**Background**

Police, rescue and survey teams need to see a scene from above within minutes of arriving, often after walking in. They need a four-rotor electric drone (a quadcopter) with a stabilised zoom camera, which can carry other equipment instead of the camera. It is a premium tool, sold directly to professional users. Reliability and flight time come before price.

**Goals**

- Hover for 40 minutes with the camera, at about 5.2 kg ready to fly.
- Carry 2.0 kg in place of the camera and supply it with 50 W. Total thrust is then at least 1.8 times the weight.
- Point the camera from 15° above the horizon to straight down, and steady it through 15° either way in roll and yaw.
- At least halve the rotor vibration that reaches the camera in a hover.
- Keep flying to a controlled landing if one battery fails.

**Constraints**

- 300 aircraft a year.
- Takes off and lands within a 1.5 m circle.
- One person sets it up and takes it down without tools. No piece is then longer than 650 mm, so that it fits a rucksack.
- A piece put in a place where it would be dangerous must not go home.
- No battery above 100 Wh, the limit for hand luggage on airliners.
- Works in rain and dust to IP54, and in air up to 35 °C.
- Lands at 0.5 m/s with the full 2.0 kg without damage. The camera clears level ground by 20 mm at every angle.
- People will pick it up by one rotor's end, fully loaded. That must do no harm.

The designer's answer:

**What 40 minutes asks for**

The aircraft comes to about 6.0 kg, or 59 N. Four 575 mm propellers sweep 1.04 m², so an ideal hover takes 59^1.5 / √(2 × 1.225 × 1.04) = 284 W. With 54 % of the battery's power reaching the air, that is about 530 W, or 353 Wh for 40 minutes. Propellers of 500 mm would need about 610 W, and the flight would end after 35 minutes. With 575 mm propellers on an 850 mm motor diagonal, neighbouring tips pass 22 mm apart and sweep a 1,425 mm circle. They also pass about 20 mm from the stop button on the cover, so turning rotors are stopped by radio, and the button only keeps them still. A hand could still reach for it, so it must move away from the blades.

**Four small batteries**

Three packs at the 100 Wh limit hold 300 Wh, which is 34 minutes at that power. So there are four, each of eight 18650 cells: 28.8 V × 3.12 Ah = 90 Wh, 359 Wh in all. They drop in from above and lock with a twist. Diodes join them on the power board, so a dead pack cannot drag the others down. A hover at 530 W then takes 530 / 28.8 / 3 = 6.1 A from each remaining pack. With the 2.0 kg payload and nearly empty packs, at 20 V, it is (530 × (7.4 / 6.0)^1.5 + 50) / 20 / 3 = 13 A, with the payload's own 50 W. Parts for 10 A would fail there, so the packs' protection boards, fuses and diodes are rated for 20 A, at the cost of a few grams of copper.

**Arms that come off**

Folding arms keep their wiring whole, but rigid propellers make them long. Hinged at the stubs and folded fore and aft, the blade tips would lie 444 mm either side of the centre, 889 mm in all. Arms that pull out, with propeller fitted and blades in line, are 585 mm long.

Each arm carries a box-shaped aluminium spigot that slides 27 mm into the ring frame. A sprung lever hooks behind a pin, and the electrical plug mates on the same stroke. Clockwise and anticlockwise arms look alike, so a guide pin is turned over between them. A wrong arm stops 16 mm short.

The hard case is being lifted by one rotor's end. With the payload the aircraft weighs about 7.4 kg, or 72 N. At the arm's neck, 380 mm out, that gives 72 × 0.38 = 27 N·m. The section there is 19.4 × 24.3 mm with 1.4 mm walls and a modulus of about 640 mm³, so the stress is 43 MPa. Cast A356-T6 yields at about 165 MPa. The step into the pod, which is open below, is still to be worked out.

A carbon tube would be lighter, but it needs metal ends for the socket, the latch and the motor pod. One hollow casting with a bonded-in spigot does all of it, and I pay in mass.

**Rotors**

Each motor is a direct-drive outrunner without gears. With the payload a rotor lifts 18 N. That takes 96 W ideally and about 135 W at the shaft; at an estimated 2,700 rpm this is 0.48 N·m. A stator 10 mm long is rated at 0.45 and could burn out on long heavy flights in heat, and a burnt-out motor drops the aircraft. So the stator is 13 mm long. Its torque grows with its length, to a rated 0.58 N·m, and the windings then make a third less heat than they are rated for. This must still be proven at 35 °C with the payload. The structure is sized for 38 N a rotor, so the speed controllers limit the torque to 1.0 N·m, which is about 37 N by the same scaling.

The propeller's two screws stand 12 mm apart on the clockwise motors and 14 mm apart on the others. With one spacing for both, a replacement could be screwed to a motor of the wrong hand and push down. The shaft centres the hub, so the wrong propeller's holes miss the threads by 1 mm. It costs a second bell and cap.

Lift passes from the shaft through an E-clip and a shim into the lower bearing. The wave washer that preloads the bearings stays out of that path.

The motors lean 4° about their arms in alternate senses. In a hover at 14.8 N the side force adds 14.8 × sin 4° × 0.425 = 0.44 N·m of yaw torque per rotor, in the same sense as the propeller's own reaction.

**A heavy core on soft mounts**

Isolating the payload alone fails because its mass varies from 0.67 to 2.0 kg, which shifts the mounts' frequency by a factor of 1.7. Instead packs, electronics and payload hang together in the ring, on eight silicone tubes of 7.3 N/mm. The core is 3.5 kg with the camera, so it rides at √(58,400 / 3.5) / 2π = 21 Hz. A hover at 2,450 rpm shakes at 41 Hz, and about a third of the ring's movement passes; tubes of 9 N/mm would let almost half through. The payload lowers the frequency only to 18 Hz. The tubes are squeezed by 2 mm, and full thrust uses no more than 1.8 mm of it.

**Camera head and payload rails**

The payload's lid slides into two rails under the belly and is held by two index plungers. Spring pins carry power and data. Screws would need a tool.

Three equal hollow-shaft motors turn the head, each rated at 0.04 N·m. The lens and hood are heavy at the front, so a 50 g brass plate sits 42.5 mm behind the pitch axis. Without it, holding the ball level would take 0.05 × 9.81 × 0.0425 = 0.021 N·m, half the motor's rating. The leads run through the 8.5 mm shafts, whose bores pass the 7 × 4 mm plugs one at a time.

**Legs that bend first**

The tilting lens hood reaches 91 mm from the ball's centre, which stands 117.5 mm above the ground, so almost 27 mm remains before the legs take the weight. The legs are 10 × 0.8 mm tubes of 7075, held in their sockets by a ball detent.

A landing at 0.5 m/s brings 7.4 × 0.5² / 2 = 0.9 J. Each leg gives about 6.6 N/mm, so a foot sees some 76 N. At the socket's mouth, 160 mm inboard, that is 12 N·m. With a modulus of 33 mm³ at the detent hole, the stress is 370 MPa, against a yield near 500. The hole's edge sees at least twice the 370, so the detent must move to the side of the leg that bending spares. The frame's lower wall is 4 mm thick to take the same moment. A leg is cheap to replace and the frame is not.

**Rain, heat and wiring**

Foam gaskets close the core, cover and belly. The packs stand in a drained well outside the sealed electronics. The motors are open, and a 3 mm drain leads water out of the cup under each. A cast belly cools the vision computer and radios, about 20 W. The top cover is plastic because the antennas lie under it.

Each arm has a fused feed from the power board. The leads hang in open loops between core and ring, so that they do not bridge the soft mounts.

**Making 300 a year**

Ring, arms and belly are investment castings, because they are thin and hollow; only their gates and fits are milled. Covers, core and pack cases are moulded in PC-ABS, with draft and even walls. The camera's yoke and neck cover are printed in nylon, since their tunnels would need costly slides. Flat parts are cut by laser. Motor parts are turned, so that the bearing seats run true. Cells, bearings, connectors, cameras, gimbal motors and the rotor motors' stators and magnet rings are bought.

**Assembly and service**

The floors are welded into the ring before its sockets are milled. The core goes in between its mounts, then the boards, packs, cover and belly. Arms, legs and camera head are built on the bench, and the latch levers are pinned on once the arms are in. Each arm is first run up on its own, where a bell of the wrong hand shows, because its propeller pushes down. In the field arms, legs and camera head come off by hand. Six screws open the cover and eight the belly, and the leads have spare length for unplugging.

**Check against the brief**

The tests named here come before release.

- Hover of 40 minutes: missed on paper. 359 Wh / 530 W is 40.6 minutes with the camera, but the 6.0 kg leaves out the wiring. With 0.1 kg for that, 530 × (6.1 / 6.0)^1.5 = 543 W, which is 39.7 minutes. Even that runs the packs flat, so the ring and arms must get lighter, and then a hover must be timed.
- 5.2 kg: missed. The estimate is 6.0 kg, mostly because of the cast ring and arms, and this is what uses up the flight time that the large propellers gain. Whether 6.0 kg will do is a question for the buyer, and still open.
- 2.0 kg at 1.8 times the weight: 4 × 37 / 72 = 2.1; to be tested on a thrust stand.
- 50 W for the payload: met, 12 V × 5 A = 60 W.
- Camera angles: met, 20° up, 120° down, ±20° in roll and yaw.
- Vibration halved: not for shaking up and down. The core takes 1 / ((41 / 21)² − 1) = 0.36 of the ring's movement, but ring and arms weigh only 2.5 kg, so the two swing against each other at 20.6 × √(6.0 / 2.5) = 32 Hz. That gives 1 / ((41 / 32)² − 1) = 1.6 times the shaking of a rigid mounting. Tubes under 4 N/mm with more squeeze are needed, then a test.
- One battery lost: enough current on paper, about 13 A from packs rated for 20 A; to be tested in flight.
- 1.5 m circle: met in size, 1.43 m; that leaves 37 mm a side for drift, to be measured in flight.
- No tools and 650 mm: met; the longest piece is 585 mm.
- Wrong piece: met for arms and propellers. A wrong arm stops short, and a propeller of the wrong hand finds no thread for its screws. Missed for a motor bell of the wrong hand, which does go home in the workshop. Only the run-up of its arm shows it, so that is repeated whenever a bell is changed. To stop it, one hand needs a thicker shaft in larger bearings, and the other a shaft too short to take its clip in that motor.
- 100 Wh: met, 90 Wh.
- IP54: to be tested.
- 35 °C: packs are estimated to land at 55 °C with the payload, and the motors then give 0.48 of their rated 0.58 N·m; both to be tested.
- Landing at 0.5 m/s: not shown, as the leg yields at the edge of its detent hole; to be drop tested once that is moved.
- Ground clearance of 20 mm: met, about 24 mm once the legs and soft mounts have sagged under the weight.
- Lifting by one rotor's end: 43 MPa in the arm's neck; the pod is to be worked out, then both tested.
- Price: not costed.

design.py (build123d, millimetres) builds the pieces and their assembly, and ends with product, the parts list, where each made piece names the folder of its shop programs. Its other words: bodies: what moves as one, the first standing still; joins: how the copies of a body hold; joints: a tree, each at 0 in the pose drawn; stops: copies that meet at the end of a range; springs: their two ends; cables: drawn only; order: each copy with the way it comes from, and how far; show: about six seconds of the product at work; yearly: how many are made in a year; spec: the ratings, loads, sizes and flows of such a product; drives: what moves each axis; tools: tool points with their payload; balances: it walks, flies, swims or balances. Part 1 of 4:

FILE: design.py
"""Multi-mission quadcopter with four drop-in packs and a three-axis zoom gimbal."""
from functools import cache
from math import cos, hypot, radians, sin, sqrt, tan

from build123d import *


CUT = Mode.SUBTRACT
DRAFT, SHUT_OFF = 1, 5  # the latter on the edges of windows, where the halves of a mould shut on each other
ROOT_R, PACK_ROOT_R, GLAND_ROOT_R = 0.75, 0.6, 0.5  # in the inside corners of mouldings: half a wall, and less beside an O-ring
TAP_22, CLEAR_22, TAP_29, CLEAR_29 = 1.7, 2.5, 2.3, 3.3  # pilots and clearance holes of ST2.2 and ST2.9 screws
CLOSE_M25, CLEAR_M25, CLEAR_M3 = 2.7, 2.9, 3.4
GASKET_T, GASKET_GAP, GASKET_W = 2, 1.4, 3  # closed-cell foam, squeezed by 30 %
WELL_FLOOR, BELLY_WELL_FLOOR = 1.6, 2
SEAL_WASHER, SEAL_WELL = (6.4, 3.1, 1), 6.8  # bonded washers under the heads of screws that pass a sealed wall
THIN_GASKET_T, THIN_GASKET_GAP, GASKET_STOP_D = 1, 0.7, 3.8

# Ring frame; z = 0 on the axes of the arm sockets, x along the front right arm
ARM_Z, BAY_TURN = 322, -45
RING_R, RING_TOP, RING_BOTTOM, RING_EDGE = 122, 18, -19, 1.5
RING_BORE, RING_WALL, RING_FLOOR, SIDE_SPAN, END_SPAN, NOSE_RIB = 110, 1.4, 1.2, 31.5, 25.5, 6  # a closed box between the stubs; half angles of its spans
STUB_ROOT, STUB_END, STUB_W = 126, 157, 52
STUB_EDGES, STUB_SEAM = (5, 8), (4, 0.8, 0.3)  # radii of its upper and lower edges at the end; the seam's distance from there, its width and its depth
SOCKET_W, SOCKET_H, SOCKET_R, SOCKET_Z, SOCKET_FLOOR, SOCKET_LEAD = 48, 31, 5, 0.5, 124, 0.5
FLUTE_Y, TOP_FLUTE, SIDE_FLUTE = 14, (10, 3.2, 1.2), (3.2, 18, 1.2)  # they lighten the socket between the lands that the spigot bears on; its lower wall carries the leg and has none
PLUG_W, PLUG_H, PLUG_SCREW_Y, PLUG_BACK_H, PLUG_BACK = 20, 10, 14.5, 17, 3.5  # the receptacle's leads leave its back straight, and pass the socket's window ahead of it
KEY_AT, KEY_D, KEY_L = (14.5, 8.5), 4, 21  # guide pin, turned over for the other hand: a wrong arm stops 16 short of home
NOSE_FACE, NOSE_W, PORT_D = 122.5, 80, 16
FRONT_PLATE, FRONT_SCREWS, FRONT_PLATE_Z = (74, 34, 1), (64, 24), -2
POST_R, POST_ANGLES, POST_FLATS, POST_THREAD, POST_KEY = 114.5, (61, 119, 241, 299), 5.5, 8, 2
CUSHION_D, CUSHION_T = 13, 11
CUSHION_NECK, CUSHION_BORE, CUSHION_SQUEEZE, CUSHION_CUP, CUSHION_CUP_WALL = 9.2, 7.4, 2, 15.4, 1.4

# Arm latch; x as on the frame, z from the frame's top
CATCH, PIVOT, PIN_D = (148, 6.5), (163, 6), 3  # the catch lies above the pivot, so a pull on the arm closes the hook
CHEEK_GAP, CHEEK_T, CHEEK_H, LEVER_W, LEVER_SWING = 10.6, 2.7, 11, 10, 14
CATCH_CHEEKS, PIVOT_CHEEKS, LATCH_BACK = (140, 156.5), (158, 184.3), 1.5
SPRING_X, SPRING_D, SPRING_WIRE, SPRING_FITTED, SPRING_FREE = 172, 5, 0.7, 10, 12
LEVER_HEEL = [(157.6, 4, 1.6), (157.6, 0.2), (159.4, 0.2)]  # rests on the arm, 2 degrees past shut, while the arm is out
LEVER = [(137.5, 10.8, 0.4), (144.6, 4.8, 0.5), (146.1, 4.8, 0.5), (146.1, 9.4, 1.6), (152.7, 5.4, 2), *LEVER_HEEL, (162, 2.5, 3), (166, 2.5, 3), (169, 4, 3), (179.5, 4),
         (180.5, 17, 1.5), (174, 18, 3), (165, 13, 8), (138, 12, 0.5)]

# Arm; rows are x, half width, bottom, top, corner radius
MOTOR_X, ARM_PARTING, ARM_STATIONS = 425, 4, 46
ARM_ROWS = [(STUB_END, 26, -17.4, RING_TOP, 6), (181, 25.5, -17.2, RING_TOP, 6), (190, 21, -15.5, RING_TOP, 5.5), (199, 14.5, -12.5, RING_TOP, 5.5), (212, 12, -11, RING_TOP, 5.5),
            (300, 10.8, -9.2, 17.4, 5.5), (380, 9.7, -7.6, 16.7, 5.5), (391, 11, -7.8, 16.7, 5.5), (400, 16, -8.2, 16.8, 5.5)]
SPIGOT, SPIGOT_BORE, SPIGOT_FROM, SPIGOT_TO, SPIGOT_PLAY = (48.6, 32.4, SOCKET_R), (46.3, 28.5, 3.9), 130, 175, 0.1
SPIGOT_RELIEF, SPIGOT_SHOULDER = (42, 30, 4.5), 2  # it lightens the broad walls of the bonded end, and stops that far short of the arm's end face
BOND_GAP, BOND_LEAD, POTTING_GAP = 0.1, 0.3, 0.25  # between milled faces; the plug is potted in the extruded bore
ARM_BORE = [(STUB_END, 23.9, -15.3, 16.3, 5), (SPIGOT_TO, 23.9, -15.3, 16.3, 5), (181, 23.8, -15.3, 16.3, 5), (185, 22.3, -15.2, 16.3, 4.2), (190, 18.9, -13.8, 16.3, 4.2), (194, 15.7, -12.3, 16.3, 4.2),
            (199, 12.9, -10.9, 16.3, 4.2), (205, 11.3, -10, 16.3, 4.2), (212, 10.5, -9.5, 16.3, 4.2), (235, 10.1, -8.9, 16.3, 4.2), (300, 9.4, -7.8, 16, 4.2), (350, 8.5, -6.5, 15.4, 4.2),
            (380, 8.3, -6.2, 15.3, 4.2), (399, 8.2, -6.1, 15.2, 4.2)]
POD_D, POD_BOTTOM, SEAT_D, SEAT_Z, SEAT_EDGE, CANT = 65, -11, 56, 21, 1, 4
POD_BORE, POD_WALL, CUP_D, CUP_DEPTH, CUP_FLOOR, VENT_HOLE = 61.4, 2, 18, 5.3, 1.4, 3  # the cup closes the pod under the motor's shaft
CUP_DRAIN, CUP_DRAIN_Z, CUP_DRAIN_FALL, CUP_DRAIN_RIB = 3, 17.7, 10, 5.4  # it leads what passes the motor out through the pod's lower side
POD_SEAL, POD_SEAL_DEPTH, POD_SEAL_LEAD, LENS_CORD, LENS_GLAND = 62.2, 4.2, 0.5, 2, 1.6  # the milled seat of the lens's O-ring
LENS_D, LENS_BOTTOM, LENS_WALL, LENS_SCREW_R, LENS_THREAD = 53, -16.5, 1.5, 20.5, 6
ESC_D, ESC_TOP, ESC_TURN, BOARD_T, LEAD_R, LEAD_SEAL = 59, -3, 120, 1.6, 20.5, 6.5  # turned away from the seal, so that its leads let it out of the pod
HEAT_RIB, HEAT_RIB_X, HEAT_PAD_T, HEAT_GAP = (4, 16, 1), -6.2, 1.5, 1.15  # it takes the bridge's heat from the copper beside the transistors into the arm
ESC_PHASES, ESC_SUPPLY, WIRE_HOLE = [(-LEAD_R, 7.4 * k) for k in (0, 1, -1)], [(3.5, 4), (3.5, -4)], 2.15
PHASE_D, PACK_LEAD_D, HARNESS_D = 1.9, 2.3, 5.5  # fine-stranded PTFE wire of 1.3 and 2.1 mm2; in the arm, two of the latter and five signals in one sheath

# Rotor motor; z = 0 on the pod's seat
MOTOR_PCD, PROP_SCREWS = 25, (12, 14)  # the latter clockwise and anticlockwise, so that a propeller of the wrong hand finds no thread
BEARING_D, BEARING_RING, BEARING_W, SHAFT_D, BEARINGS_Z = 11, 6.9, 5, 5, (-2, 20)  # 685 bearings
BEARING_PRESS, JOURNAL_PLAY, SHIM_T, WAVE_FITTED = 0.01, 0.01, 0.5, 1.5  # both inner rings slide on the shaft
BASE_D, BASE_T, TOWER_D, TOWER_TOP, TOWER_BORE = 32, 4.5, 15, 25, 9.5
BASE_HOLE = 4.5  # they lighten the base between its screws
STATOR_D, STATOR_Z, STATOR_T, SLOTS, POLES = 40, 10, 13, 24, 22
BELL_D, BELL_SKIRT, BELL_RIM, BELL_SPIGOT, BELL_CEILING, BELL_TOP, SPOKES, SPOKE_W = 46, 7, 24, 43.6, 28, 33.5, 6, 3.6
CLIP_Z, CLIP_GROOVE, SHAFT_ENDS, PRESS = -3.2, (4, 0.75), (-4.4, 42), 0.02  # DIN 6799 4
BASE_OUTSIDE = [(TOWER_D / 2 - 0.4, TOWER_TOP), (TOWER_D / 2, TOWER_TOP - 0.4), (TOWER_D / 2, STATOR_Z), (8.5, STATOR_Z), (8.5, BASE_T), (BASE_D / 2 - 0.5, BASE_T), (BASE_D / 2, BASE_T - 0.5)]
BASE_UNDERSIDE = [(TOWER_D / 2 - 0.4, BEARINGS_Z[0]), (TOWER_D / 2, BEARINGS_Z[0] + 0.4), (TOWER_D / 2, 0), (BASE_D / 2, 0)]
BELL_OUTSIDE = [(10, BELL_TOP), (11, BELL_TOP - 1), (BELL_D / 2, BELL_RIM + 2.2), (BELL_D / 2, BELL_RIM)]
BELL_REGISTER = [(BELL_SPIGOT / 2 - 0.3, BELL_RIM - 1.5), (BELL_SPIGOT / 2, BELL_RIM - 1.2), (BELL_SPIGOT / 2, BELL_RIM), (BELL_D / 2, BELL_RIM)]
BELL_INSIDE = [(20.6, BELL_RIM - 1.5), (20.6, BELL_RIM + 1.2), (13, BELL_CEILING)]
WINDOW_R = (11.5, 20.4)

# Propeller; rows are radius, chord ahead of and behind the axis, pitch angle, thickness, camber
PROP_D, HUB_D, HUB_T, BLADE_EDGE, CAP = 575, 24, 5, 0.9, (20, 2)
SLEEVE_D, SLEEVE_BORE = 4.5, 3.2  # metal sleeves take the clamp of the screws off the nylon
BLADE_ROWS = [(6, 9, 9, 0, 4.2, 0), (16, 9, 9, 2, 4.2, 0), (36, 10.5, 11.5, 13, 4.2, 0.3), (64, 15, 21, 19, 4, 1), (99, 17.5, 29, 17, 3.6, 1.5), (133, 17.5, 28, 14, 3.2, 1.5),
              (184, 15, 20, 10.5, 2.6, 1.1), (241, 11, 11.5, 8, 1.9, 0.7), (274, 8, 7.5, 7, 1.5, 0.4), (PROP_D / 2, 4.5, 4.5, 6, 1.3, 0.2)]
BLADE_STATIONS, BLADE_STEPS = 33, [0, 0.5, 1.2, 2.3, 4, 6, 8, 10]
# name, direction of the arm, +1 for clockwise, direction of the blades
ROTORS = [("front left", 225, 1, 141), ("rear right", 45, 1, 134), ("front right", 315, -1, 42), ("rear left", 135, -1, 56)]

# Leg; z = 0 where its axis leaves the frame, -z down the leg
LEG_X, LEG_SPLAY, LEG_D, LEG_WALL, LEG_TOP = 142, 30.5, 10, 0.8, -4.5
LEG_SOCKET_W, LEG_SOCKET_HALF, LEG_SOCKET_END, LEG_SOCKET_BEVEL, LEG_BORE, LEG_FLANGE_T, LEG_SCREWS = 17, 8.9, -27.5, 4.8, 10.1, 4, (127.5, 5.5)
LEG_PAD, LEG_PAD_POCKET = (5, 1.3), (8, 1.5)  # width and height of the frame's pad, square to the screw in the leg's bore; diameter and depth of the socket's room for it
DETENT_Z, DETENT_BALL, DETENT_HOLE, LEAF, LEAF_SLOT, LEAF_SCREW_Z = -24, 5, 3.6, (21, 6, 0.6), (5, 1.6), -9
LEG_SLOT_W, LEG_SLOT_END, LEG_LEAD = 2.3, -10.8, 0.4  # the leaf's screw enters this slot and keys the leg
DETENT_DEPTH = 3.7  # the drill's cone keeps the ball in when the leg is out
FOOT_D, FOOT_SLEEVE, FOOT_TOE = 15, 22, 23
LEG_END = -round((ARM_Z + RING_BOTTOM - FOOT_D / 2 - 0.2) / cos(radians(LEG_SPLAY)), 1)

# Core; z = 0 under its floor, x as on the frame
CORE_Z, CORE_R, CORE_WALL, DECK_Z, DECK_T, DECK_RIM, TALL_DRAFT = 292, 106, 1.5, 53, 2, 57.9, 0.6
CUSHION_Z = ARM_Z + RING_TOP + CUSHION_T - CORE_Z  # the roof of the deck's cups, which rests on the upper isolators
COVER_R, COVER_H, COVER_WALL, COVER_SCREW_R, COVER_WELL = 127, 12.7, 1.8, 113, 7
COVER_Z = CORE_Z + DECK_RIM + GASKET_GAP
PANEL, PANEL_RISE, DISPLAY_X, DISPLAY, BUTTON_X, BUTTON_D = (73, 123.5, 54), 1.5, 92, (26, 36), 114, 8
PACK, PACK_R, PACK_PITCH, PACK_WALL, LID_T, LID_RECESS, BAY_PLAY = (66, 76, 69.4), 9, (68, 78), 1.25, 2, 0.5, 0.4
BAY = (PACK_PITCH[0] + PACK[0] + 2 * BAY_PLAY, PACK_PITCH[1] + PACK[1] + 2 * BAY_PLAY, PACK_R + BAY_PLAY)
WELL, WELL_WALL, WELL_DRAFT, BAY_GASKET, COVER_RIB = (136, 164, 16), 1.1, 0.5, (141, 169, 18.5), (1.2, 5)  # the drained well takes in the lock cams and seals under the cover
PACK_SEAT, PACK_SEAT_RIBS, GUIDE_TOP, PLINTH, BLADE_H, PACK_VENT_Y = 1.1, (-24, 29), 62, 5, 7, 24  # packs and contacts stand clear of water on the floor
ROOF_Z = CORE_WALL + PACK_SEAT + PACK[2] - COVER_WALL
CELL_D, CELL_L, PACK_BOARD, PACK_LEADS, CONTACT = 18.4, 65, (48, 67, 1), 7, (10, 24)  # 18650 cells
LOCK_Y, LOCK_SWING, KNOB_D, KNOB_H, STEM_D, STEM_FLATS = 10, 50, 36, 8, 9, 6
CAM_REACH, CAM_W, CAM_T, PIP_D, KNOB_CORD, KNOB_GLAND = 32, 10, 1.2, 4, 2.5, 1.9
CAM_SLOT_X, CAM_SLOT, TRAY_DRAIN_W = -8, (28, 2.2), 4
PARTITION_Z, PARTITION_T = 60.5, 0.5
SHROUD = (CONTACT[0] + 3, CONTACT[1] + 3)
BLADE_KEY = 1.5  # the blade stands off centre, so the pack mates one way only
BAIL_D, BAIL_BAR, BAIL_HINGE, BAIL_LUG_W = 47, 4, (-16, 4), 19.6
POWER_BOARD, POWER_DROP, PLUG_SCREWS, CORNER_SCREW = (124, 108), 7, [(0, -18.5), (-11.5, 10)], (-56, 20)  # a screw at one end of each bay plug and another beside it
COMPUTER, COMPUTER_X, COMPUTER_SCREWS, COMPUTER_RISE = (24, 70), 84, 62, 12
RECEIVER_PLUG, DISPLAY_PLUG, BUTTON_PLUG = (0, 22), (0, -22), (8, 4)
COMPUTER_PLUG, RADIO_PLUG, VISION_PLUG, GIMBAL_PLUG = (34, -18), (15, 49), (-3.5, -17.5), (3.5, 17.5)
ARM_PAD_INSET, BLADE_PIN_Y, BLADE_PIN_D = 8, 8, 2.6
CABLE_WAY, CABLE_WAY_Y, ANTENNA_WAY_X = (6, 10.5, 3), 14, 90  # slots that pass the plugs
RECEIVER_AT, ANTENNA_AT = (88, -41), (97, 24)  # under the cover, away from the packs' leads and the ring

# Belly; z = 0 on top of each piece
BELLY_W, BELLY_R, BELLY_PLATE_T, BELLY_RIM, BELLY_NOSE, BELLY_OPENING_R = 192, 34, 1.8, 5.4, (128, 218), 80.5
CORE_GROOVE, PLUG_FLANGE, DRAIN, DRAIN_D = (187, 73.5, 4.5), (16, 30, 4), (63, 73), 4.5
BELLY_Z, BELLY_WALL, BELLY_DEPTH, LOBE_AT, LOBE_DEPTH = CORE_Z - BELLY_RIM - GASKET_GAP, 1.3, 27.2, 65, 35.2
BELLY_ROWS = [(0, 189, 32.5), (-13, 187.5, 32), (-21.5, 177, 30), (-BELLY_DEPTH, 152, 24)]  # z, width, corner radius
BELLY_SCREWS = [(a * x, b * y) for x, y in ((82, 35), (35, 82)) for a in (1, -1) for b in (1, -1)]
NOSE_SEAM_X, NOSE_SEAM = 45, (1.2, 0.5)
BELLY_SEAT, DIMPLE, DIMPLE_D, DIMPLE_TOP = -15, (73, 86), 5, -22
HARNESS_R, HARNESS_SLOT, HARNESS_PITCH, HARNESS_BEND = 113.5, (7, 13, 3.5), 3.6, 7
EYE_D, EYE_GLAND, EYE_SCREWS, EYE_SEAT, EYE_THREAD = 10, 12.4, 17, 7, 5
STATIC_PORT, STATIC_D, STATIC_VENT = (62, -20), 16, 24  # one on either side; through them the barometers follow the outside within half a second
ALTIMETER_X = 81  # beside all that the gimbal sweeps
RAIL_SCREWS, RAIL_THREAD, PAYLOAD_PLUG, PAYLOAD_PLUG_Y = (94, 62), 6, (28, 14), 27
PAYLOAD_GAP, PAYLOAD_RAMP, PAYLOAD_PINS, PAYLOAD_PITCH = 1.5, 3.2, 13, 1.7  # only the pins and a soft lip cross the gap between the two blocks
WIPER, WIPER_BAND, WIPER_H, WIPER_ROOT = (26, 7, 3), 1.2, 2.9, 1  # the lip is rooted in a groove round the pins
RAIL_X, RAIL_W, RAIL_H, RAIL_L, RAIL_SLOT, RAIL_SLOT_DEPTH, RAIL_FLARE = 38, 13, 8, 76, 2, 5, (6, 1.6)
VISION, VISION_Y, VISION_SCREWS = (76, 48, 13), -10, (68, 40)
RADIO, RADIO_Y, RADIO_SCREWS = (52, 34, 14), 57, (44, 26)
RAIL_Z = BELLY_Z - BELLY_DEPTH - RAIL_H / 2

# Front camera; z forward from the housing's rim
NOSE_CAMERA_AT, HOUSING, HOUSING_WALL, FACE_T, FACE_SCREWS, LENS_PITCH, LENS_RING = (-128, 260), (88, 47, 31), 1.6, 2, (80, 39), 29, 27
TRUNNION, BRACKET_T, BRACKET_W, BRACKET_GAP, BRACKET_TOP, BRACKET_SCREWS, MODULE_SCREWS = (-102, 255), 1.5, 10, 87.5, 287, 60, 62
BROW, SIDE_COVER, SIDE_COVER_AT, SIDE_SCREWS = (125, 5, 0.8), (12, 29, 2), (-4.75, -12), 19.5
NOSE_CABLE, NOSE_CABLE_ENTRY, NOSE_GROMMET = (14, 248.5), (32, -68), 8

# Gimbal; the ball's centre is the origin of what moves
BALL_Z, BALL_R, BALL_WALL, COLLAR_R, COLLAR_END = 117.5, 51.5, 1.6, 44, 50
BALL_EYE, EYE_X, EYE_CONE = 35.2, 47, 8  # the shells close on the pitch motor's bell and the idler hub
HOOD_R, HOOD_END, HOOD_WALL, BEZEL, BARREL_D, BEZEL_SCREW_R, BEZEL_PILOT = 48.5, 75, 1.6, (77, 43, 1), 42, 32.5, 7.6
CROWN_SEAM = (0.8, 0.3)
BARREL_CORD, BARREL_GLAND, BARREL_PLAY = 2.5, (1.9, 3.3), 0.5  # depth and length of the gland in the front shell, which the hood closes
SHELL_SCREWS, TAB_SCREWS, BREATHER_TILT = (28, 80), [(-6.5, -18), (6.5, -18)], 22
WEIGHT, WEIGHT_SCREWS = (41, -13.5, 5), [(-6.5, -2), (6.5, -2)]  # diameter, height of its flat, thickness
DRIVE_D, DRIVE_L, DRIVE_BORE, DRIVE_PILOT, PILOT_L, STATOR_PCD, ROTOR_PCD, LEAD_HOLE = 35, 19, 8.5, 11, 2, 24, 20, 16
DRIVE_BASE_D, DRIVE_SKIRT = 30, 1.5  # in the roll motor, two bearings one behind the other share the 0.4 N m of the hanging ball
GIMBAL_BASE, GIMBAL_FLOOR, GIMBAL_Z, YAW_SKIRT = (72, 80), 2, 223, (52, 18)
LID_SCREWS, GIMBAL_BOARD, GIMBAL_BOARD_SCREWS, GIMBAL_BOARD_Z, GIMBAL_LID_T = (63, 71), (58, 58), (50, 50), 9, 1.5
MOTOR_PLUGS, CAMERA_PLUG, LID_PLUG, BOARD_EYE = [(-11, -11), (-11, 11), (11, -11)], (12, 11), (0, 24), 14  # the leads rise through the board's eye to sockets on its top
NECK_W, NECK_T, NECK_BEND, NECK_COVER = 32, 3, 48, 8
YAW_NOTCH, ROLL_NOTCH, STOP_H = 29, 70.5, 4  # half angles; they end yaw and roll at 23 degrees and spare the cables
YOKE_INSIDE, YOKE_OUTSIDE, YOKE_H, YOKE_WALL, HUB, HUB_CAP, ROLL_SKIRT_D = (48.5, 61), (58, 72), 24, 1.5, (50, 60), (38, 34), 46
NECK_TOP, NECK_BACK = GIMBAL_Z - DRIVE_L - NECK_COVER - NECK_T - BALL_Z, YOKE_OUTSIDE[1] + DRIVE_L
ZOOM, ZOOM_Y, ZOOM_SCREWS = (44, 50), (-31, 35), (28, 18)
CRADLE_T, CRADLE_X, CRADLE_W, CRADLE_TAB = 2.5, YOKE_INSIDE[0] - DRIVE_L, 30, (24, 40, 3)
IDLER_L, IDLER_FACE, IDLER_PAD = 18, 16.2, 4.5
IDLER_OUTSIDE = [(DRIVE_D / 2 - 0.3, IDLER_L), (DRIVE_D / 2, IDLER_L - 0.3), (DRIVE_D / 2, IDLER_L - 3)]
IDLER_BODY_D, IDLER_BORE = 26, 9
IDLER_JOURNAL, IDLER_SEAT, IDLER_END_PLAY = SHAFT_D + BEARING_PRESS / 2, BEARING_D + 0.02, 0.5  # the 685 bearing is pressed on the pin (k5) up to its shoulder, and slides in the hub
IDLER_PIN = [(2.2, -10.5), (IDLER_JOURNAL / 2, -10.2), (IDLER_JOURNAL / 2, -5.5), (3.4, -5.5), (3.4, -IDLER_PAD), (6.9, -IDLER_PAD), (7.3, 0.4 - IDLER_PAD), (7.3, 0), (16, 0), (16, 2)]
IDLER_FLOAT = 3.2  # in these holes the pin finds the hub's axis before it is screwed fast


def outline(points):
    """A flat face through corners (x, y), or (x, y, radius) where they are rounded."""
    corners = []
    for before, here, after in zip([points[-1], *points], points, [*points[1:], points[0]]):
        p = Vector(*here[:2])
        if len(here) == 2 or not here[2]:
            corners.append([p])
            continue
        a, b = ((Vector(*q[:2]) - p).normalized() for q in (before, after))
        half = radians(a.get_angle(b)) / 2
        corners.append([p + a * (here[2] / tan(half)), p + (a + b).normalized() * (here[2] / sin(half) - here[2]), p + b * (here[2] / tan(half))])
    edges = []
    for corner, following in zip(corners, [*corners[1:], corners[0]]):
        edges += [Edge.make_three_point_arc(*corner)] if len(corner) == 3 else []
        edges += [Edge.make_line(corner[-1], following[0])] if (corner[-1] - following[0]).length > 1e-6 else []
    face = Face(Wire(edges))
    return face if face.normal_at().Z > 0 else -face


def grid(w, l):
    return [(w / 2, l / 2), (-w / 2, l / 2), (-w / 2, -l / 2), (w / 2, -l / 2)]


def circle_of(radius, count, start=0):
    return [polar(radius, start + 360 * k / count) for k in range(count)]


def polar(radius, angle):
    return radius * cos(radians(angle)), radius * sin(radians(angle))


def rounded(w, l, r):
    return outline([(*corner, r) for corner in grid(w, l)])


def grown(shape, by):
    w, l, r = shape
    return w + 2 * by, l + 2 * by, r + by


def hexagon(flats):
    return outline(circle_of(flats / sqrt(3), 6))


def sector(middle, half, reach=40):
    return outline([(0, 0), *(polar(reach, middle + side * half) for side in (-1, 0, 1))])


def taper(height, draft=DRAFT):
    return abs(height) * tan(radians(draft))


def turned(points, mode=Mode.ADD):
    """Revolves a section of (radius, z) corners about Z."""
    add(Solid.revolve(Plane.XZ * outline(points), 360, Axis.Z), mode=mode)


def raised(face, z0, z1, draft=0, mode=Mode.ADD):
    """Extrudes a face from z0 to z1; it narrows by the draft on the way."""
    face = Pos(0, 0, z0) * (face if z1 > z0 else -face)
    add(Solid.extrude_taper(face, (0, 0, z1 - z0), draft) if draft else Solid.extrude(face, (0, 0, z1 - z0)), mode=mode)


def block(w, l, r, z0, z1, draft=0, mode=Mode.ADD):
    raised(rounded(w, l, r), z0, z1, draft, mode)


def boss(d, z0, z1, draft=0, mode=Mode.ADD):
    """A round boss of diameter d at z0, which narrows by the draft toward z1."""
    turned([(0, z0), (d / 2, z0), (d / 2 - tan(radians(draft)) * abs(z1 - z0), z1), (0, z1)], mode)


def bore(d, z0, z1, draft=0):
    boss(d, z0, z1, draft, CUT)


def drilled(d, z0, z1):
    """A blind hole from z0 to z1 that ends in the drill's point."""
    turned([(0, z0), (d / 2, z0), (d / 2, z1), (0, z1 + (0.3 if z1 > z0 else -0.3) * d)], CUT)


def screw_well(z_floor, z_out, head, clearance, wall=1.3, floor=WELL_FLOOR):
    """A hollow boss from a shell's outside (z_out) to a seat at z_floor: the solid, and what is cut from it."""
    way = 1 if z_out > z_floor else -1
    seat, grow = z_floor + way * floor, taper(z_out - z_floor)
    with BuildPart() as well:
        boss(head + 2 * wall + 2 * grow, z_out, z_floor, DRAFT)
    with BuildPart() as hollow:
        turned([(0, z_floor), (clearance / 2, z_floor), (clearance / 2, seat), (head / 2, seat), (head / 2 + grow, z_out + way), (0, z_out + way)])
    return well.part, hollow.part


def edges_round(body, z):
    """The edges of the level faces at that height."""
    return [edge for face in body.faces().filter_by(Plane.XY) if abs(face.center().Z - z) < 0.01 for edge in face.edges()]


def uprights_on(body, z, on_wall):
    """The edges that rise from that height, at the corners that on_wall picks."""
    return [edge for edge in body.edges() if abs((edge @ 0).Z - (edge @ 1).Z) > 1 and any(abs(end.Z - z) < 0.01 and on_wall(abs(end.X), abs(end.Y)) for end in (edge @ 0, edge @ 1))]


def room_between_posts(w, l, r, screws, rim, floor, *lugs):
    """The room in a moulded box whose corners are filled round the screws of its lid; lugs stand on its floor against the walls."""
    with BuildPart() as room:
        block(w, l, r, rim, floor, DRAFT)
        with Locations(grid(screws[0] + 10, screws[1] + 10)):
            block(16, 16, 3, floor, rim, DRAFT, CUT)
        for lug in lugs:
            add(lug, mode=CUT)
        fillet(uprights_on(room, floor, lambda x, y: max(x - w / 2, y - l / 2) > -1), ROOT_R)
        fillet(edges_round(room, floor), ROOT_R)
    return room.part


def faired(rows, count):
    """Rows at even steps on curves that pass through the given ones without overshooting."""
    rates = [[(v - u) / (b[0] - a[0]) for u, v in zip(a, b)] for a, b in zip(rows, rows[1:])]
    slopes = [rates[0], *([2 * p * q / (p + q) if p * q > 0 else 0 for p, q in zip(a, b)] for a, b in zip(rates, rates[1:])), rates[-1]]
    out = []
    for i in range(count):
        x = rows[0][0] + (rows[-1][0] - rows[0][0]) * i / (count - 1)
        k = min(sum(row[0] <= x for row in rows), len(rows) - 1) - 1
        h = rows[k + 1][0] - rows[k][0]
        t = (x - rows[k][0]) / h
        out.append([(1 + 2 * t) * (1 - t) ** 2 * a + t * (1 - t) ** 2 * h * p + t * t * (3 - 2 * t) * b + t * t * (t - 1) * h * q
                    for a, b, p, q in zip(rows[k], rows[k + 1], slopes[k], slopes[k + 1])])
    return out


FLIP = Rot(180, 0, 0)
ALONG_X = Location(Plane.YZ)  # z along +x, x along +y
FORWARD = Location(Plane.XZ)  # z along -y, y up
SOCKET = Pos(0, 0, SOCKET_Z) * ALONG_X
FRAME_NOSE = Rot(0, 0, -BAY_TURN) * FORWARD * Pos(0, FRONT_PLATE_Z, NOSE_FACE)
POSTS = [polar(POST_R, angle) for angle in POST_ANGLES]
BAY_POSTS = [polar(POST_R, angle - BAY_TURN) for angle in POST_ANGLES]
QUARTERS = [Rot(0, 0, 90 * k) for k in range(4)]
HALVES = QUARTERS[::2]
BAYS = [half * Pos(side * PACK_PITCH[0] / 2, PACK_PITCH[1] / 2) for half in HALVES for side in (1, -1)]
CONTACTS = [bay * Pos(CELL_D, 0) for bay in BAYS]
POWER_SCREWS = [*(contact * Pos(spot) for contact in CONTACTS for spot in PLUG_SCREWS), *(half * Pos(CORNER_SCREW) for half in HALVES)]
CABLE_WAYS = [quarter * Pos(x, -CABLE_WAY_Y) for quarter, x in zip(QUARTERS, 2 * (COMPUTER_X, ANTENNA_WAY_X))]
PHASE_WAYS = circle_of(1.35, 3)
LEG_AXIS = Pos(LEG_X, 0, RING_BOTTOM) * Rot(0, -LEG_SPLAY, 0)


# ---------------------------------------------------------------- ring frame

def ring_plan(inset=0):
    """The ring with its flat nose; the stubs' roots stand on the outer plan only."""
    nose = [(side * (x - inset / 2), y + inset) for side, x, y in ((-1, NOSE_W / 2, -NOSE_FACE), (1, NOSE_W / 2, -NOSE_FACE), (1, 56, -104), (-1, 56, -104))]
    with BuildSketch() as plan:
        Circle(RING_R - inset)
        add(Rot(0, 0, -BAY_TURN) * outline([(x, y, 10 if k < 2 else 0) for k, (x, y) in enumerate(nose)]))
        fillet([v for v in plan.vertices() if abs(hypot(v.X, v.Y) - RING_R + inset) < 0.01 and v.Y < -1], 7)
        if not inset:
            Rectangle(2 * STUB_ROOT, STUB_W)
            Rectangle(STUB_W, 2 * STUB_ROOT)
            fillet([v for v in plan.vertices() if abs(min(abs(v.X), abs(v.Y)) - STUB_W / 2) < 0.01 and hypot(v.X, v.Y) < STUB_ROOT], 7)
    return plan.face()


def stub_section(upper, lower, inset=0):
    half = STUB_W / 2 - inset
    return outline([*((x, RING_TOP - inset, upper - inset) for x in (half, -half)), *((x, RING_BOTTOM + inset, lower - inset) for x in (-half, half))])


def stub():
    """Runs along z; its edges grow rounder toward the seam."""
    collar, width, depth = STUB_SEAM
    seam = STUB_END - collar
    with BuildPart() as body:
        loft([Pos(0, 0, STUB_ROOT) * stub_section(RING_EDGE, 0.5), Pos(0, 0, seam - width) * stub_section(*STUB_EDGES)], ruled=True)
        raised(stub_section(*STUB_EDGES, depth), seam - width, seam)
        raised(stub_section(*STUB_EDGES), seam, STUB_END)
    return body.part


def latch_cheeks(x0, x1):
    with Locations([((x0 + x1) / 2, side * (CHEEK_GAP + CHEEK_T) / 2) for side in (1, -1)]):
        block(x1 - x0, CHEEK_T, 1, RING_TOP - 1, RING_TOP + CHEEK_H)


SPANS = [(45, SIDE_SPAN), (135, END_SPAN), (225, SIDE_SPAN), (315, END_SPAN)]


def span_plan(middle, half, inner, play=0):
    """The ring's hollow between two stubs, from a radius out to the outer wall."""
    with BuildSketch() as plan:
        add(ring_plan(RING_WALL + play))
        add(sector(middle, half - play / 2, STUB_END), mode=Mode.INTERSECT)
        Circle(inner, mode=CUT)
    return plan.face()


def socket_reliefs(end, mode=Mode.ADD):
    """The receptacle's opening and the flutes, which stay as cast."""
    block(PLUG_W + 0.8, PLUG_BACK_H + 0.8, 2, RING_BORE - 2, end, mode=mode)
    for side in (1, -1):
        with Locations((side * FLUTE_Y, SOCKET_H / 2 - 1)):
            block(*TOP_FLUTE, SOCKET_FLOOR + 1, end, mode=mode)
        with Locations((side * (SOCKET_W / 2 - 1), 0)):
            block(*SIDE_FLUTE, SOCKET_FLOOR + 1, end, mode=mode)


@cache
def frame_casting(stock=0):
    """The frame as cast, with that much stock on the sockets' walls."""
    ledge, ceiling = RING_BOTTOM + RING_FLOOR, RING_TOP - RING_WALL
    with BuildPart() as channels:
        with Locations([quarter * Pos(RING_R - 10, 0) for quarter in QUARTERS]):
            block(20, SOCKET_W, 1, RING_BOTTOM, ceiling)
        with Locations([quarter * Pos(RING_R, side * PLUG_SCREW_Y) for quarter in QUARTERS for side in (1, -1)]):
            block(5, 5, 1, RING_BOTTOM, ceiling, mode=CUT)
        bore(2 * (RING_BORE + RING_WALL), RING_BOTTOM, ceiling)
        for span in SPANS:
            raised(span_plan(*span, RING_BORE + RING_WALL), ledge, ceiling)
            raised(span_plan(*span, RING_BORE - 1), RING_BOTTOM, ledge)
        with Locations([Rot(0, 0, -BAY_TURN) * Pos(side * FRONT_SCREWS[0] / 2, -NOSE_FACE) for side in (1, -1)]):
            block(5, 2 * NOSE_RIB, 1, ledge, ceiling, mode=CUT)
    with BuildPart() as casting:
        raised(ring_plan(), RING_BOTTOM, RING_TOP)
        fillet([edge for edge in casting.edges().filter_by(Plane.XY) if max(abs(edge.center().X), abs(edge.center().Y)) < STUB_ROOT - 0.1 and edge.center().Z > 0], RING_EDGE)
        with Locations([quarter * ALONG_X for quarter in QUARTERS]):
            add(stub())
        add(channels.part, mode=CUT)
        bore(2 * RING_BORE, RING_BOTTOM, RING_TOP)
        with Locations(BAY_POSTS):
            boss(CUSHION_D, RING_BOTTOM, RING_TOP)
            bore(CUSHION_NECK, RING_BOTTOM, RING_TOP)
        with Locations(QUARTERS):
            latch_cheeks(*CATCH_CHEEKS)
            with Locations(LEG_AXIS):
                raised(outline([(x, y, 2 if x < 0 else 0) for x, y in grid(LEG_PAD[0], LEG_PAD[0])]), -LEG_PAD[1], 2)
            with Locations(SOCKET):
                block(SOCKET_W - 2 * stock, SOCKET_H - 2 * stock, SOCKET_R - stock, SOCKET_FLOOR + stock, STUB_END, mode=CUT)
                socket_reliefs(STUB_END, CUT)
    return casting.part


def make_frame():
    with BuildPart() as frame:
        add(frame_casting())
        with Locations(QUARTERS):
            with Locations(SOCKET):
                block(SOCKET_W + 2 * SOCKET_LEAD, SOCKET_H + 2 * SOCKET_LEAD, SOCKET_R + SOCKET_LEAD, STUB_END, STUB_END - SOCKET_LEAD, 45, CUT)
                with Locations((PLUG_SCREW_Y, 0), (-PLUG_SCREW_Y, 0)):
                    bore(2.5, RING_R - 3, SOCKET_FLOOR)
            with Locations([(LEG_SCREWS[0], side * LEG_SCREWS[1]) for side in (1, -1)]):
                bore(3, RING_BOTTOM, SOCKET_Z - SOCKET_H / 2)
            with Locations(LEG_AXIS):
                bore(3, -2, 7)
            with Locations(Pos(CATCH[0], 0, RING_TOP + CATCH[1]) * FORWARD):
                bore(PIN_D - PRESS, -10, 10)
        with Locations(FRAME_NOSE):
            bore(PORT_D, -4, 0)
            with Locations(grid(*FRONT_SCREWS)):
                bore(2.5, -NOSE_RIB, 0)
    return frame.part


def ring_floor(middle, half):
    """The strip that is TIG welded under one span; its hole vents and drains the box."""
    with BuildPart() as floor:
        raised(span_plan(middle, half, RING_BORE, 0.1), 0, RING_FLOOR)
        with Locations(polar((RING_BORE + RING_R) / 2, middle)):
            Hole(VENT_HOLE / 2)
    return floor.part


def make_side_floor():
    return ring_floor(*SPANS[0])


def make_tail_floor():
    return ring_floor(*SPANS[1])


def make_nose_floor():
    return ring_floor(*SPANS[3])


def make_front_plate():
    with BuildPart() as plate:
        block(*FRONT_PLATE[:2], 4, 0, FRONT_PLATE[2])
        with Locations(grid(*FRONT_SCREWS)):
            Hole(CLEAR_M25 / 2)
    return plate.part


def make_isolator():
    # A thick tube of 25 Shore A, drawn free; 7.3 N/mm as fitted. On eight of them the core's 3.5 kg ride at 21 Hz, and 4.8 kg with the rated payload at 18 Hz.
    # Full thrust takes 1.8 mm of the 2 mm preload; beyond that the upper four swell against their cups, which stop the core softly
    neck, foot, hollow, top, grip = CUSHION_NECK / 2, CUSHION_D / 2, CUSHION_BORE / 2, CUSHION_T + CUSHION_SQUEEZE, POST_FLATS / sqrt(3)
    with BuildPart() as isolator:
        turned([(hollow, -4), (neck - 0.3, -4), (neck, -3.4), (neck, 0), (foot, 0), (foot - 0.1, top), (grip, top), (grip, top - 1), (hollow - 0.1, top - 1.5)])
    return isolator.part


def make_post():
    # Its upper end sits in a hexagon of the core's deck, which holds it while the screws are driven
    length = CUSHION_Z + POST_KEY
    with BuildPart() as post:
        raised(hexagon(POST_FLATS), 0, length)
        r, lead = POST_FLATS / 2 - 0.1, 1
        turned([(0, 0), (r, 0), (r + lead, lead), (r + lead, length - lead), (r, length), (0, length)], Mode.INTERSECT)
        drilled(3, 0, POST_THREAD)
        drilled(3, length, length - POST_THREAD)
    return post.part


# ---------------------------------------------------------------- arm

def arm_section(x, half, bottom, top, r):
    return Plane.YZ.offset(x) * outline([(half, top, r), (-half, top, r), (-half, bottom, r), (half, bottom, r)])


def motor_seat(hand):
    return Pos(MOTOR_X, 0, SEAT_Z) * Rot(-CANT * hand, 0, 0)


def cup_drain(hand):
    """z runs outward from the cup's axis and falls; y points down."""
    return Pos(MOTOR_X, 0, CUP_DRAIN_Z) * Rot(0, 0, 90 - 90 * hand) * Rot(-90 - CUP_DRAIN_FALL, 0, 0)


@cache
def arm_bore():
    with BuildPart() as room:
        loft([arm_section(*row) for row in ARM_BORE], ruled=True)
    return room.part


@cache
def pod_room():
    with BuildPart() as room:
        with Locations((MOTOR_X, 0)):
            boss(POD_BORE, POD_BOTTOM, RING_TOP - POD_WALL)
            fillet(room.edges().group_by(Axis.Z)[-1], 1.5)
            boss(SEAT_D - 5, RING_TOP - POD_WALL, SEAT_Z + 2, 6)
        split(bisect_by=Plane(motor_seat(1)).offset(-POD_WALL), keep=Keep.BOTTOM)
        with Locations((MOTOR_X, 0)):
            bore(CUP_D, SEAT_Z - CUP_DEPTH - CUP_FLOOR, SEAT_Z)
            with Locations(circle_of(LENS_SCREW_R, 3)):
                bore(5.2, ESC_TOP, SEAT_Z + 2)
            with PolarLocations(POD_BORE / 2, 4, 45):  # these ribs keep the lens's O-ring down
                block(1.8, 2, 0, POD_BOTTOM + POD_SEAL_DEPTH, RING_TOP, mode=CUT)
            with Locations(Rot(0, 0, ESC_TURN) * Pos(HEAT_RIB_X, 0)):
                block(*HEAT_RIB, ESC_TOP + HEAT_GAP, SEAT_Z + 2, mode=CUT)
        with Locations(cup_drain(1)):
            r = CUP_DRAIN_RIB / 2
            raised(outline([(r, r, r), (-r, r, r), (-r, -10), (r, -10)]), CUP_D / 4, POD_D / 2, mode=CUT)
    return room.part


@cache
def arm_casting():
    with BuildPart() as arm:
        with Locations((MOTOR_X, 0)):
            turned([(0, POD_BOTTOM), (POD_D / 2, POD_BOTTOM, 0.5), (POD_D / 2, RING_TOP, 3.5), (0, RING_TOP)])
            boss(SEAT_D, RING_TOP, SEAT_Z + 4, 12)
        split(bisect_by=Plane(motor_seat(1)), keep=Keep.BOTTOM)
        fillet(arm.faces().sort_by(Axis.Z)[-1].edges(), SEAT_EDGE)
    pod = arm.part
    with BuildPart() as arm:
        loft([arm_section(*row) for row in faired(ARM_ROWS, ARM_STATIONS)])
        add(pod)
        latch_cheeks(*PIVOT_CHEEKS)
        with Locations((PIVOT_CHEEKS[1] - LATCH_BACK / 2, 0)):
            block(LATCH_BACK, CHEEK_GAP + CHEEK_T, 0, RING_TOP - 1, RING_TOP + CHEEK_H)
        with Locations((SPRING_X, 0)):
            boss(SPRING_D - 2 * SPRING_WIRE - 0.3, RING_TOP - 1, RING_TOP + 1.8, 3)
        add(pod_room(), mode=CUT)
        add(arm_bore(), mode=CUT)
        with Locations((motor_seat(1) * Pos(0, 0, -1)).position):
            bore(TOWER_D + 0.3, 1 - CUP_DEPTH, 3)
    return arm.part


MOTOR_HOLES = [((-LEAD_R, 0), LEAD_SEAL), *((spot, CLEAR_M3) for spot in circle_of(MOTOR_PCD / 2, 4, 45))]


@cache
def make_arm_cw():
    with BuildPart() as arm:
        add(arm_casting())
        with Locations(SOCKET):
            block(*grown(SPIGOT, BOND_GAP), STUB_END, SPIGOT_TO, mode=CUT)
            block(*grown(SPIGOT, BOND_GAP + BOND_LEAD), STUB_END, STUB_END + BOND_LEAD, 45, CUT)
        with Locations((MOTOR_X, 0)):
            bore(POD_SEAL, POD_BOTTOM, POD_BOTTOM + POD_SEAL_DEPTH)
            bore(POD_SEAL + 2 * POD_SEAL_LEAD, POD_BOTTOM, POD_BOTTOM + 1, 30)
        with Locations(cup_drain(1)):
            bore(CUP_DRAIN, TOWER_D / 2 - 1, POD_D / 2 + 2)
        with Locations(Pos(PIVOT[0], 0, RING_TOP + PIVOT[1]) * FORWARD):
            bore(PIN_D - PRESS, -10, 10)
        for spot, d in MOTOR_HOLES:
            with Locations(motor_seat(1) * Pos(spot)):
                bore(d, 0, -POD_WALL)
        with Locations((MOTOR_X, 0)), Locations(circle_of(LENS_SCREW_R, 3)):
            drilled(2.5, ESC_TOP, ESC_TOP + LENS_THREAD)
    return arm.part


def make_arm_ccw():
    with BuildPart() as arm:
        add(make_arm_cw())
        mirror(about=Plane.XZ, mode=Mode.REPLACE)
    return arm.part


def make_spigot():
    # z = 0 at the arm's end face, +z into the frame
    nose, w, h = STUB_END - SPIGOT_FROM, SOCKET_W - SPIGOT_PLAY, SOCKET_H - SPIGOT_PLAY
    with BuildPart() as spigot:
        block(w, h, SOCKET_R, -0.5, nose)
        chamfer(spigot.edges().group_by(Axis.Z)[-1], SOCKET_LEAD)
        block(*SPIGOT, STUB_END - SPIGOT_TO, -0.5)
        chamfer(spigot.edges().group_by(Axis.Z)[0], BOND_LEAD)
        block(*SPIGOT_BORE, STUB_END - SPIGOT_TO, nose, mode=CUT)
        block(*SPIGOT_RELIEF, STUB_END - SPIGOT_TO, -SPIGOT_SHOULDER, mode=CUT)
    return spigot.part


def make_latch_lever():
    # Lies flat: x along the arm from the pivot, y up
    with BuildPart() as lever:
        raised(Pos(-PIVOT[0], -PIVOT[1]) * outline(LEVER), -LEVER_W / 2, LEVER_W / 2)
        Hole((PIN_D + 0.1) / 2)
        with Locations(Pos(SPRING_X - PIVOT[0], -PIVOT[1]) * Rot(-90, 0, 0)):
            bore(SPRING_D + 1, 0, SPRING_FITTED)
    return lever.part


def make_latch_spring():
    with BuildPart() as spring:
        boss(SPRING_D, 0, SPRING_FITTED)
        Hole(SPRING_D / 2 - SPRING_WIRE)
    return spring.part


def lens_well():
    return screw_well(ESC_TOP - BOARD_T, LENS_BOTTOM, SEAL_WELL, CLEAR_M25, 1.1)


def pod_lens_moulding():
    r, flange, seal, top = LENS_D / 2, POD_SEAL / 2 - 0.2, POD_SEAL / 2 - LENS_GLAND, POD_BOTTOM + POD_SEAL_DEPTH + 0.6
    well, hollow = lens_well()
    with BuildPart() as lens:
        turned([(0, LENS_BOTTOM), (r - 0.6, LENS_BOTTOM, 1.5), (r, POD_BOTTOM, ROOT_R), (flange, POD_BOTTOM), (flange, POD_BOTTOM + LENS_WALL), (seal, POD_BOTTOM + LENS_WALL, GLAND_ROOT_R),
                (seal, top - 0.6), (seal - 0.35, top), (seal - 1.2, top), (seal - 1.3, POD_BOTTOM + LENS_WALL, ROOT_R), (r - LENS_WALL, POD_BOTTOM + LENS_WALL),
                (r - LENS_WALL - 0.6, LENS_BOTTOM + LENS_WALL, ROOT_R), (0, LENS_BOTTOM + LENS_WALL)])
        with Locations(circle_of(LENS_SCREW_R, 3)):
            add(well)
            add(hollow, mode=CUT)
    return lens.part


def make_pod_lens():
    with BuildPart() as lens:
        add(pod_lens_moulding())
        bore(VENT_HOLE, LENS_BOTTOM, LENS_BOTTOM + LENS_WALL)  # the pod breathes downward, through a membrane
    return lens.part


def make_speed_controller_board():
    with BuildPart() as board:
        boss(ESC_D, 0, BOARD_T)
        with Locations(circle_of(LENS_SCREW_R, 3)):
            Hole(CLOSE_M25 / 2)
        with Locations(*ESC_PHASES, *ESC_SUPPLY):
            Hole(WIRE_HOLE / 2)
    return board.part


# ---------------------------------------------------------------- rotor

def bearing_seat(mouth, way, d=BEARING_D - BEARING_PRESS, depth=BEARING_W):
    """The section of a 685 seat from its mouth inward."""
    return [(d / 2 + 0.3, mouth), (d / 2, mouth + way * 0.3), (d / 2, mouth + way * depth)]


def make_motor_base():
    lower, upper = bearing_seat(BEARINGS_Z[0], 1), bearing_seat(TOWER_TOP, -1)
    with BuildPart() as base:
        turned([*BASE_OUTSIDE, *BASE_UNDERSIDE[::-1], *lower, (TOWER_BORE / 2, lower[-1][1]), (TOWER_BORE / 2, upper[-1][1]), *upper[::-1]])
        with Locations(circle_of(MOTOR_PCD / 2, 4, 45)):
            Hole(3 / 2)
        with Locations(circle_of(MOTOR_PCD / 2, 4)):
            Hole(BASE_HOLE / 2)
    return base.part


def bell_window():
    """One opening between two spokes, about +x."""
    with BuildSketch() as window:
        Circle(WINDOW_R[1])
        Circle(WINDOW_R[0], mode=CUT)
        apex = SPOKE_W / 2 / sin(radians(180 / SPOKES))
        add(outline([(apex, 0), *((apex + x, y) for x, y in (polar(BELL_D, -180 / SPOKES), polar(BELL_D, 180 / SPOKES)))]), mode=Mode.INTERSECT)
        fillet(window.vertices(), 2.2)
    return window.face()

def motor_bell(screws):
    with BuildPart() as bell:
        turned([(0, BELL_TOP), *BELL_OUTSIDE, *BELL_REGISTER[-2::-1], *BELL_INSIDE, (0, BELL_CEILING)])
        Hole(SHAFT_D / 2)
        with PolarLocations(0, SPOKES):
            raised(bell_window(), BELL_RIM, BELL_TOP, mode=CUT)
        with Locations(circle_of(screws / 2, 2, 90)):
            Hole(3 / 2)
    return bell.part


def make_motor_bell_cw():
    return motor_bell(PROP_SCREWS[0])


def make_motor_bell_ccw():
    return motor_bell(PROP_SCREWS[1])


def shaft_sections():
    """The shaft's two halves, each from its end to the collar."""
    r, seat, collar, shoulder = SHAFT_D / 2, (SHAFT_D - JOURNAL_PLAY) / 2, BEARING_RING / 2 - 0.05, TOWER_TOP + WAVE_FITTED
    journal = [(seat - 0.3, SHAFT_ENDS[0]), (seat, SHAFT_ENDS[0] + 0.3), (seat, shoulder), (collar, shoulder), (collar, BELL_CEILING)]
    pilot = [(r - 0.55, SHAFT_ENDS[1]), (r - 0.05, SHAFT_ENDS[1] - 0.5), (r - 0.05, BELL_TOP + 0.3), (r + PRESS / 2, BELL_TOP), (r + PRESS / 2, BELL_CEILING), (collar, BELL_CEILING)]
    return journal, pilot


def make_motor_shaft():
    journal, pilot = shaft_sections()
    with BuildPart() as shaft:
        turned([(0, SHAFT_ENDS[0]), *journal, *pilot[-2::-1], (0, SHAFT_ENDS[1])])
        turned([(CLIP_GROOVE[0] / 2, CLIP_Z), (SHAFT_D, CLIP_Z), (SHAFT_D, CLIP_Z + CLIP_GROOVE[1]), (CLIP_GROOVE[0] / 2, CLIP_Z + CLIP_GROOVE[1])], CUT)
    return shaft.part


def blade_line(row, side):
    """Points from the leading to the trailing edge of a clockwise blade: its back (1), camber line (0) or face (-1)."""
    r, lead, trail, pitch, thickness, camber = row
    points = []
    for s in (0, 0.03, 0.1, 0.22, 0.4, 0.6, 0.8, 1):
        y = -lead + s * (lead + trail)
        half = BLADE_EDGE / 2 + (thickness - BLADE_EDGE) * 1.3 * sqrt(s) * (1 - s)
        points.append(Vector(r, y, -y * tan(radians(pitch)) + 4 * camber * s * (1 - s) + side * half))
    return points


def spans(rows):
    return [rows[k:k + 3] for k in range(0, len(rows) - 2, 2)]


def blade_section(row):
    back, face = blade_line(row, 1), blade_line(row, -1)
    return Face(Wire([Edge.make_spline(back, parameters=BLADE_STEPS), Edge.make_line(back[-1], face[-1]),
                      Edge.make_spline(face, parameters=BLADE_STEPS), Edge.make_line(face[0], back[0])]))


@cache
def propeller_moulding(screws=PROP_SCREWS[0]):
    # Each propeller is balanced on its bell by scraping the heavier blade's face
    with BuildPart() as blade:
        for span in spans(faired(BLADE_ROWS, BLADE_STATIONS)):
            loft([blade_section(row) for row in span])
    with BuildPart() as propeller:
        boss(HUB_D, -HUB_T / 2, HUB_T / 2)
        with Locations(HALVES):
            add(blade.part)
        with Locations(circle_of(screws / 2, 2, 90)):
            Hole(SLEEVE_D / 2)
    return propeller.part


def make_propeller_cw():
    with BuildPart() as propeller:
        add(propeller_moulding())
        Hole(SHAFT_D / 2)
    return propeller.part


def make_propeller_ccw():
    with BuildPart() as propeller:
        add(propeller_moulding(PROP_SCREWS[1]))
        Hole(SHAFT_D / 2)
        mirror(about=Plane.XZ, mode=Mode.REPLACE)
    return propeller.part


def propeller_cap(screws):
    with BuildPart() as cap:
        boss(CAP[0], 0, CAP[1])
        Hole((SHAFT_D + 0.2) / 2)
        with Locations(circle_of(screws / 2, 2, 90)):
            Hole(3.2 / 2)
    return cap.part


def make_propeller_cap_cw():
    return propeller_cap(PROP_SCREWS[0])


def make_propeller_cap_ccw():
    return propeller_cap(PROP_SCREWS[1])


# ---------------------------------------------------------------- leg

def on_leg(x, z):
    """A point of the frame's side view, across and along the leg."""
    p = (LEG_AXIS.inverse() * Pos(x, 0, z)).position
    return p.X, p.Z


def leg_socket_side():
    heel, flange = LEG_SCREWS[0] - 4.5, RING_BOTTOM - LEG_FLANGE_T
    return outline([(LEG_SOCKET_HALF, -LEG_SOCKET_HALF * tan(radians(LEG_SPLAY))), on_leg(heel, RING_BOTTOM), (*on_leg(heel, flange), 1), (*on_leg(LEG_SCREWS[0] + 5, flange), 3.2),
                    (-LEG_SOCKET_HALF, LEG_SOCKET_END, 2), (LEG_SOCKET_HALF, LEG_SOCKET_END, 1)])


LEG_SCREW_SEATS = [LEG_AXIS.inverse() * Pos(LEG_SCREWS[0], side * LEG_SCREWS[1], RING_BOTTOM - LEG_FLANGE_T) for side in (1, -1)]


def make_leg_socket():
    with BuildPart() as socket:
        with Locations(FORWARD):
            raised(leg_socket_side(), -LEG_SOCKET_W / 2, LEG_SOCKET_W / 2)
        with Locations([(LEG_SOCKET_HALF, side * LEG_SOCKET_W / 2) for side in (1, -1)]):
            raised(outline(circle_of(LEG_SOCKET_BEVEL, 4)), LEG_SOCKET_END, 0, mode=CUT)
        bore(LEG_BORE, LEG_SOCKET_END, LEG_TOP)
        bore(LEG_BORE + 1, LEG_SOCKET_END, LEG_SOCKET_END + 0.5, 45)
        with Locations(LEG_SCREW_SEATS):
            bore(CLEAR_M3, 0, LEG_FLANGE_T)
        bore(CLEAR_M3, LEG_TOP, 0)
        bore(LEG_PAD_POCKET[0], -LEG_PAD_POCKET[1], 3)
        with Locations(Pos(0, 0, DETENT_Z) * ALONG_X):
            drilled(DETENT_BALL + 0.1, LEG_SOCKET_HALF, LEG_SOCKET_HALF - DETENT_DEPTH)
        with Locations(Pos(0, 0, LEAF_SCREW_Z) * ALONG_X):
            bore(2, 0, LEG_SOCKET_HALF)
    return socket.part


def leg_slot():
    return Pos(0, LEG_SLOT_END / 2) * rounded(LEG_SLOT_W, -LEG_SLOT_END, LEG_SLOT_W / 2)


def make_leg():
    with BuildPart() as leg:
        boss(LEG_D, LEG_END, LEG_TOP)
        chamfer(leg.edges().group_by(Axis.Z)[-1], LEG_LEAD)
        bore(LEG_D - 2 * LEG_WALL, LEG_END, LEG_TOP)
        with Locations(ALONG_X):
            raised(leg_slot(), 0, LEG_D, mode=CUT)
            with Locations((0, DETENT_Z)):
                bore(DETENT_HOLE, 0, LEG_D)
    return leg.part


def make_leg_leaf_spring():
    # The screw's hole is the origin; it presses on the detent ball with 6 N, and with 20 N as the leg is drawn
    with BuildPart() as leaf:
        with Locations((LEAF[0] / 2 - 3, 0)):
            block(*LEAF[:2], LEAF[1] / 2, 0, LEAF[2])
            with Locations((1.5, 0)):
                block(*LEAF_SLOT, LEAF_SLOT[1] / 2, 0, LEAF[2], mode=CUT)
        Hole(2.2 / 2)
    return leaf.part


def make_foot():
    # z = 0 at the leg's end, along the leg
    r, upright = FOOT_D / 2, Rot(0, LEG_SPLAY, 0) * FORWARD
    with BuildPart() as foot:
        turned([(0, -r), (r, -r, r - 0.5), (r - 0.3, FOOT_SLEEVE, 1), (0, FOOT_SLEEVE)])
        with Locations(upright):
            raised(outline([(-1, -r + 0.3), (-10, 15), (-15, 12, 1), (-FOOT_TOE + 3, -2.5), (-FOOT_TOE + 3, -r + 2)]), -2.5, 2.5)
            raised(outline([(0, -r + 0.1), (0, -r + 3), (-FOOT_TOE + 4, -r + 4.2, 3), (-FOOT_TOE, -r + 6.5, 0.6), (-FOOT_TOE + 2, -r + 1.5, 2)]), -5, 5)
        bore(LEG_D + 0.1, 0, FOOT_SLEEVE)
    return foot.part


# ---------------------------------------------------------------- core and cover

COVER_SCREWS = circle_of(COVER_SCREW_R, 6, 30)
COMPUTER_SEATS = [half * Pos(COMPUTER_X, side * COMPUTER_SCREWS / 2, COMPUTER_RISE) for half in HALVES for side in (1, -1)]
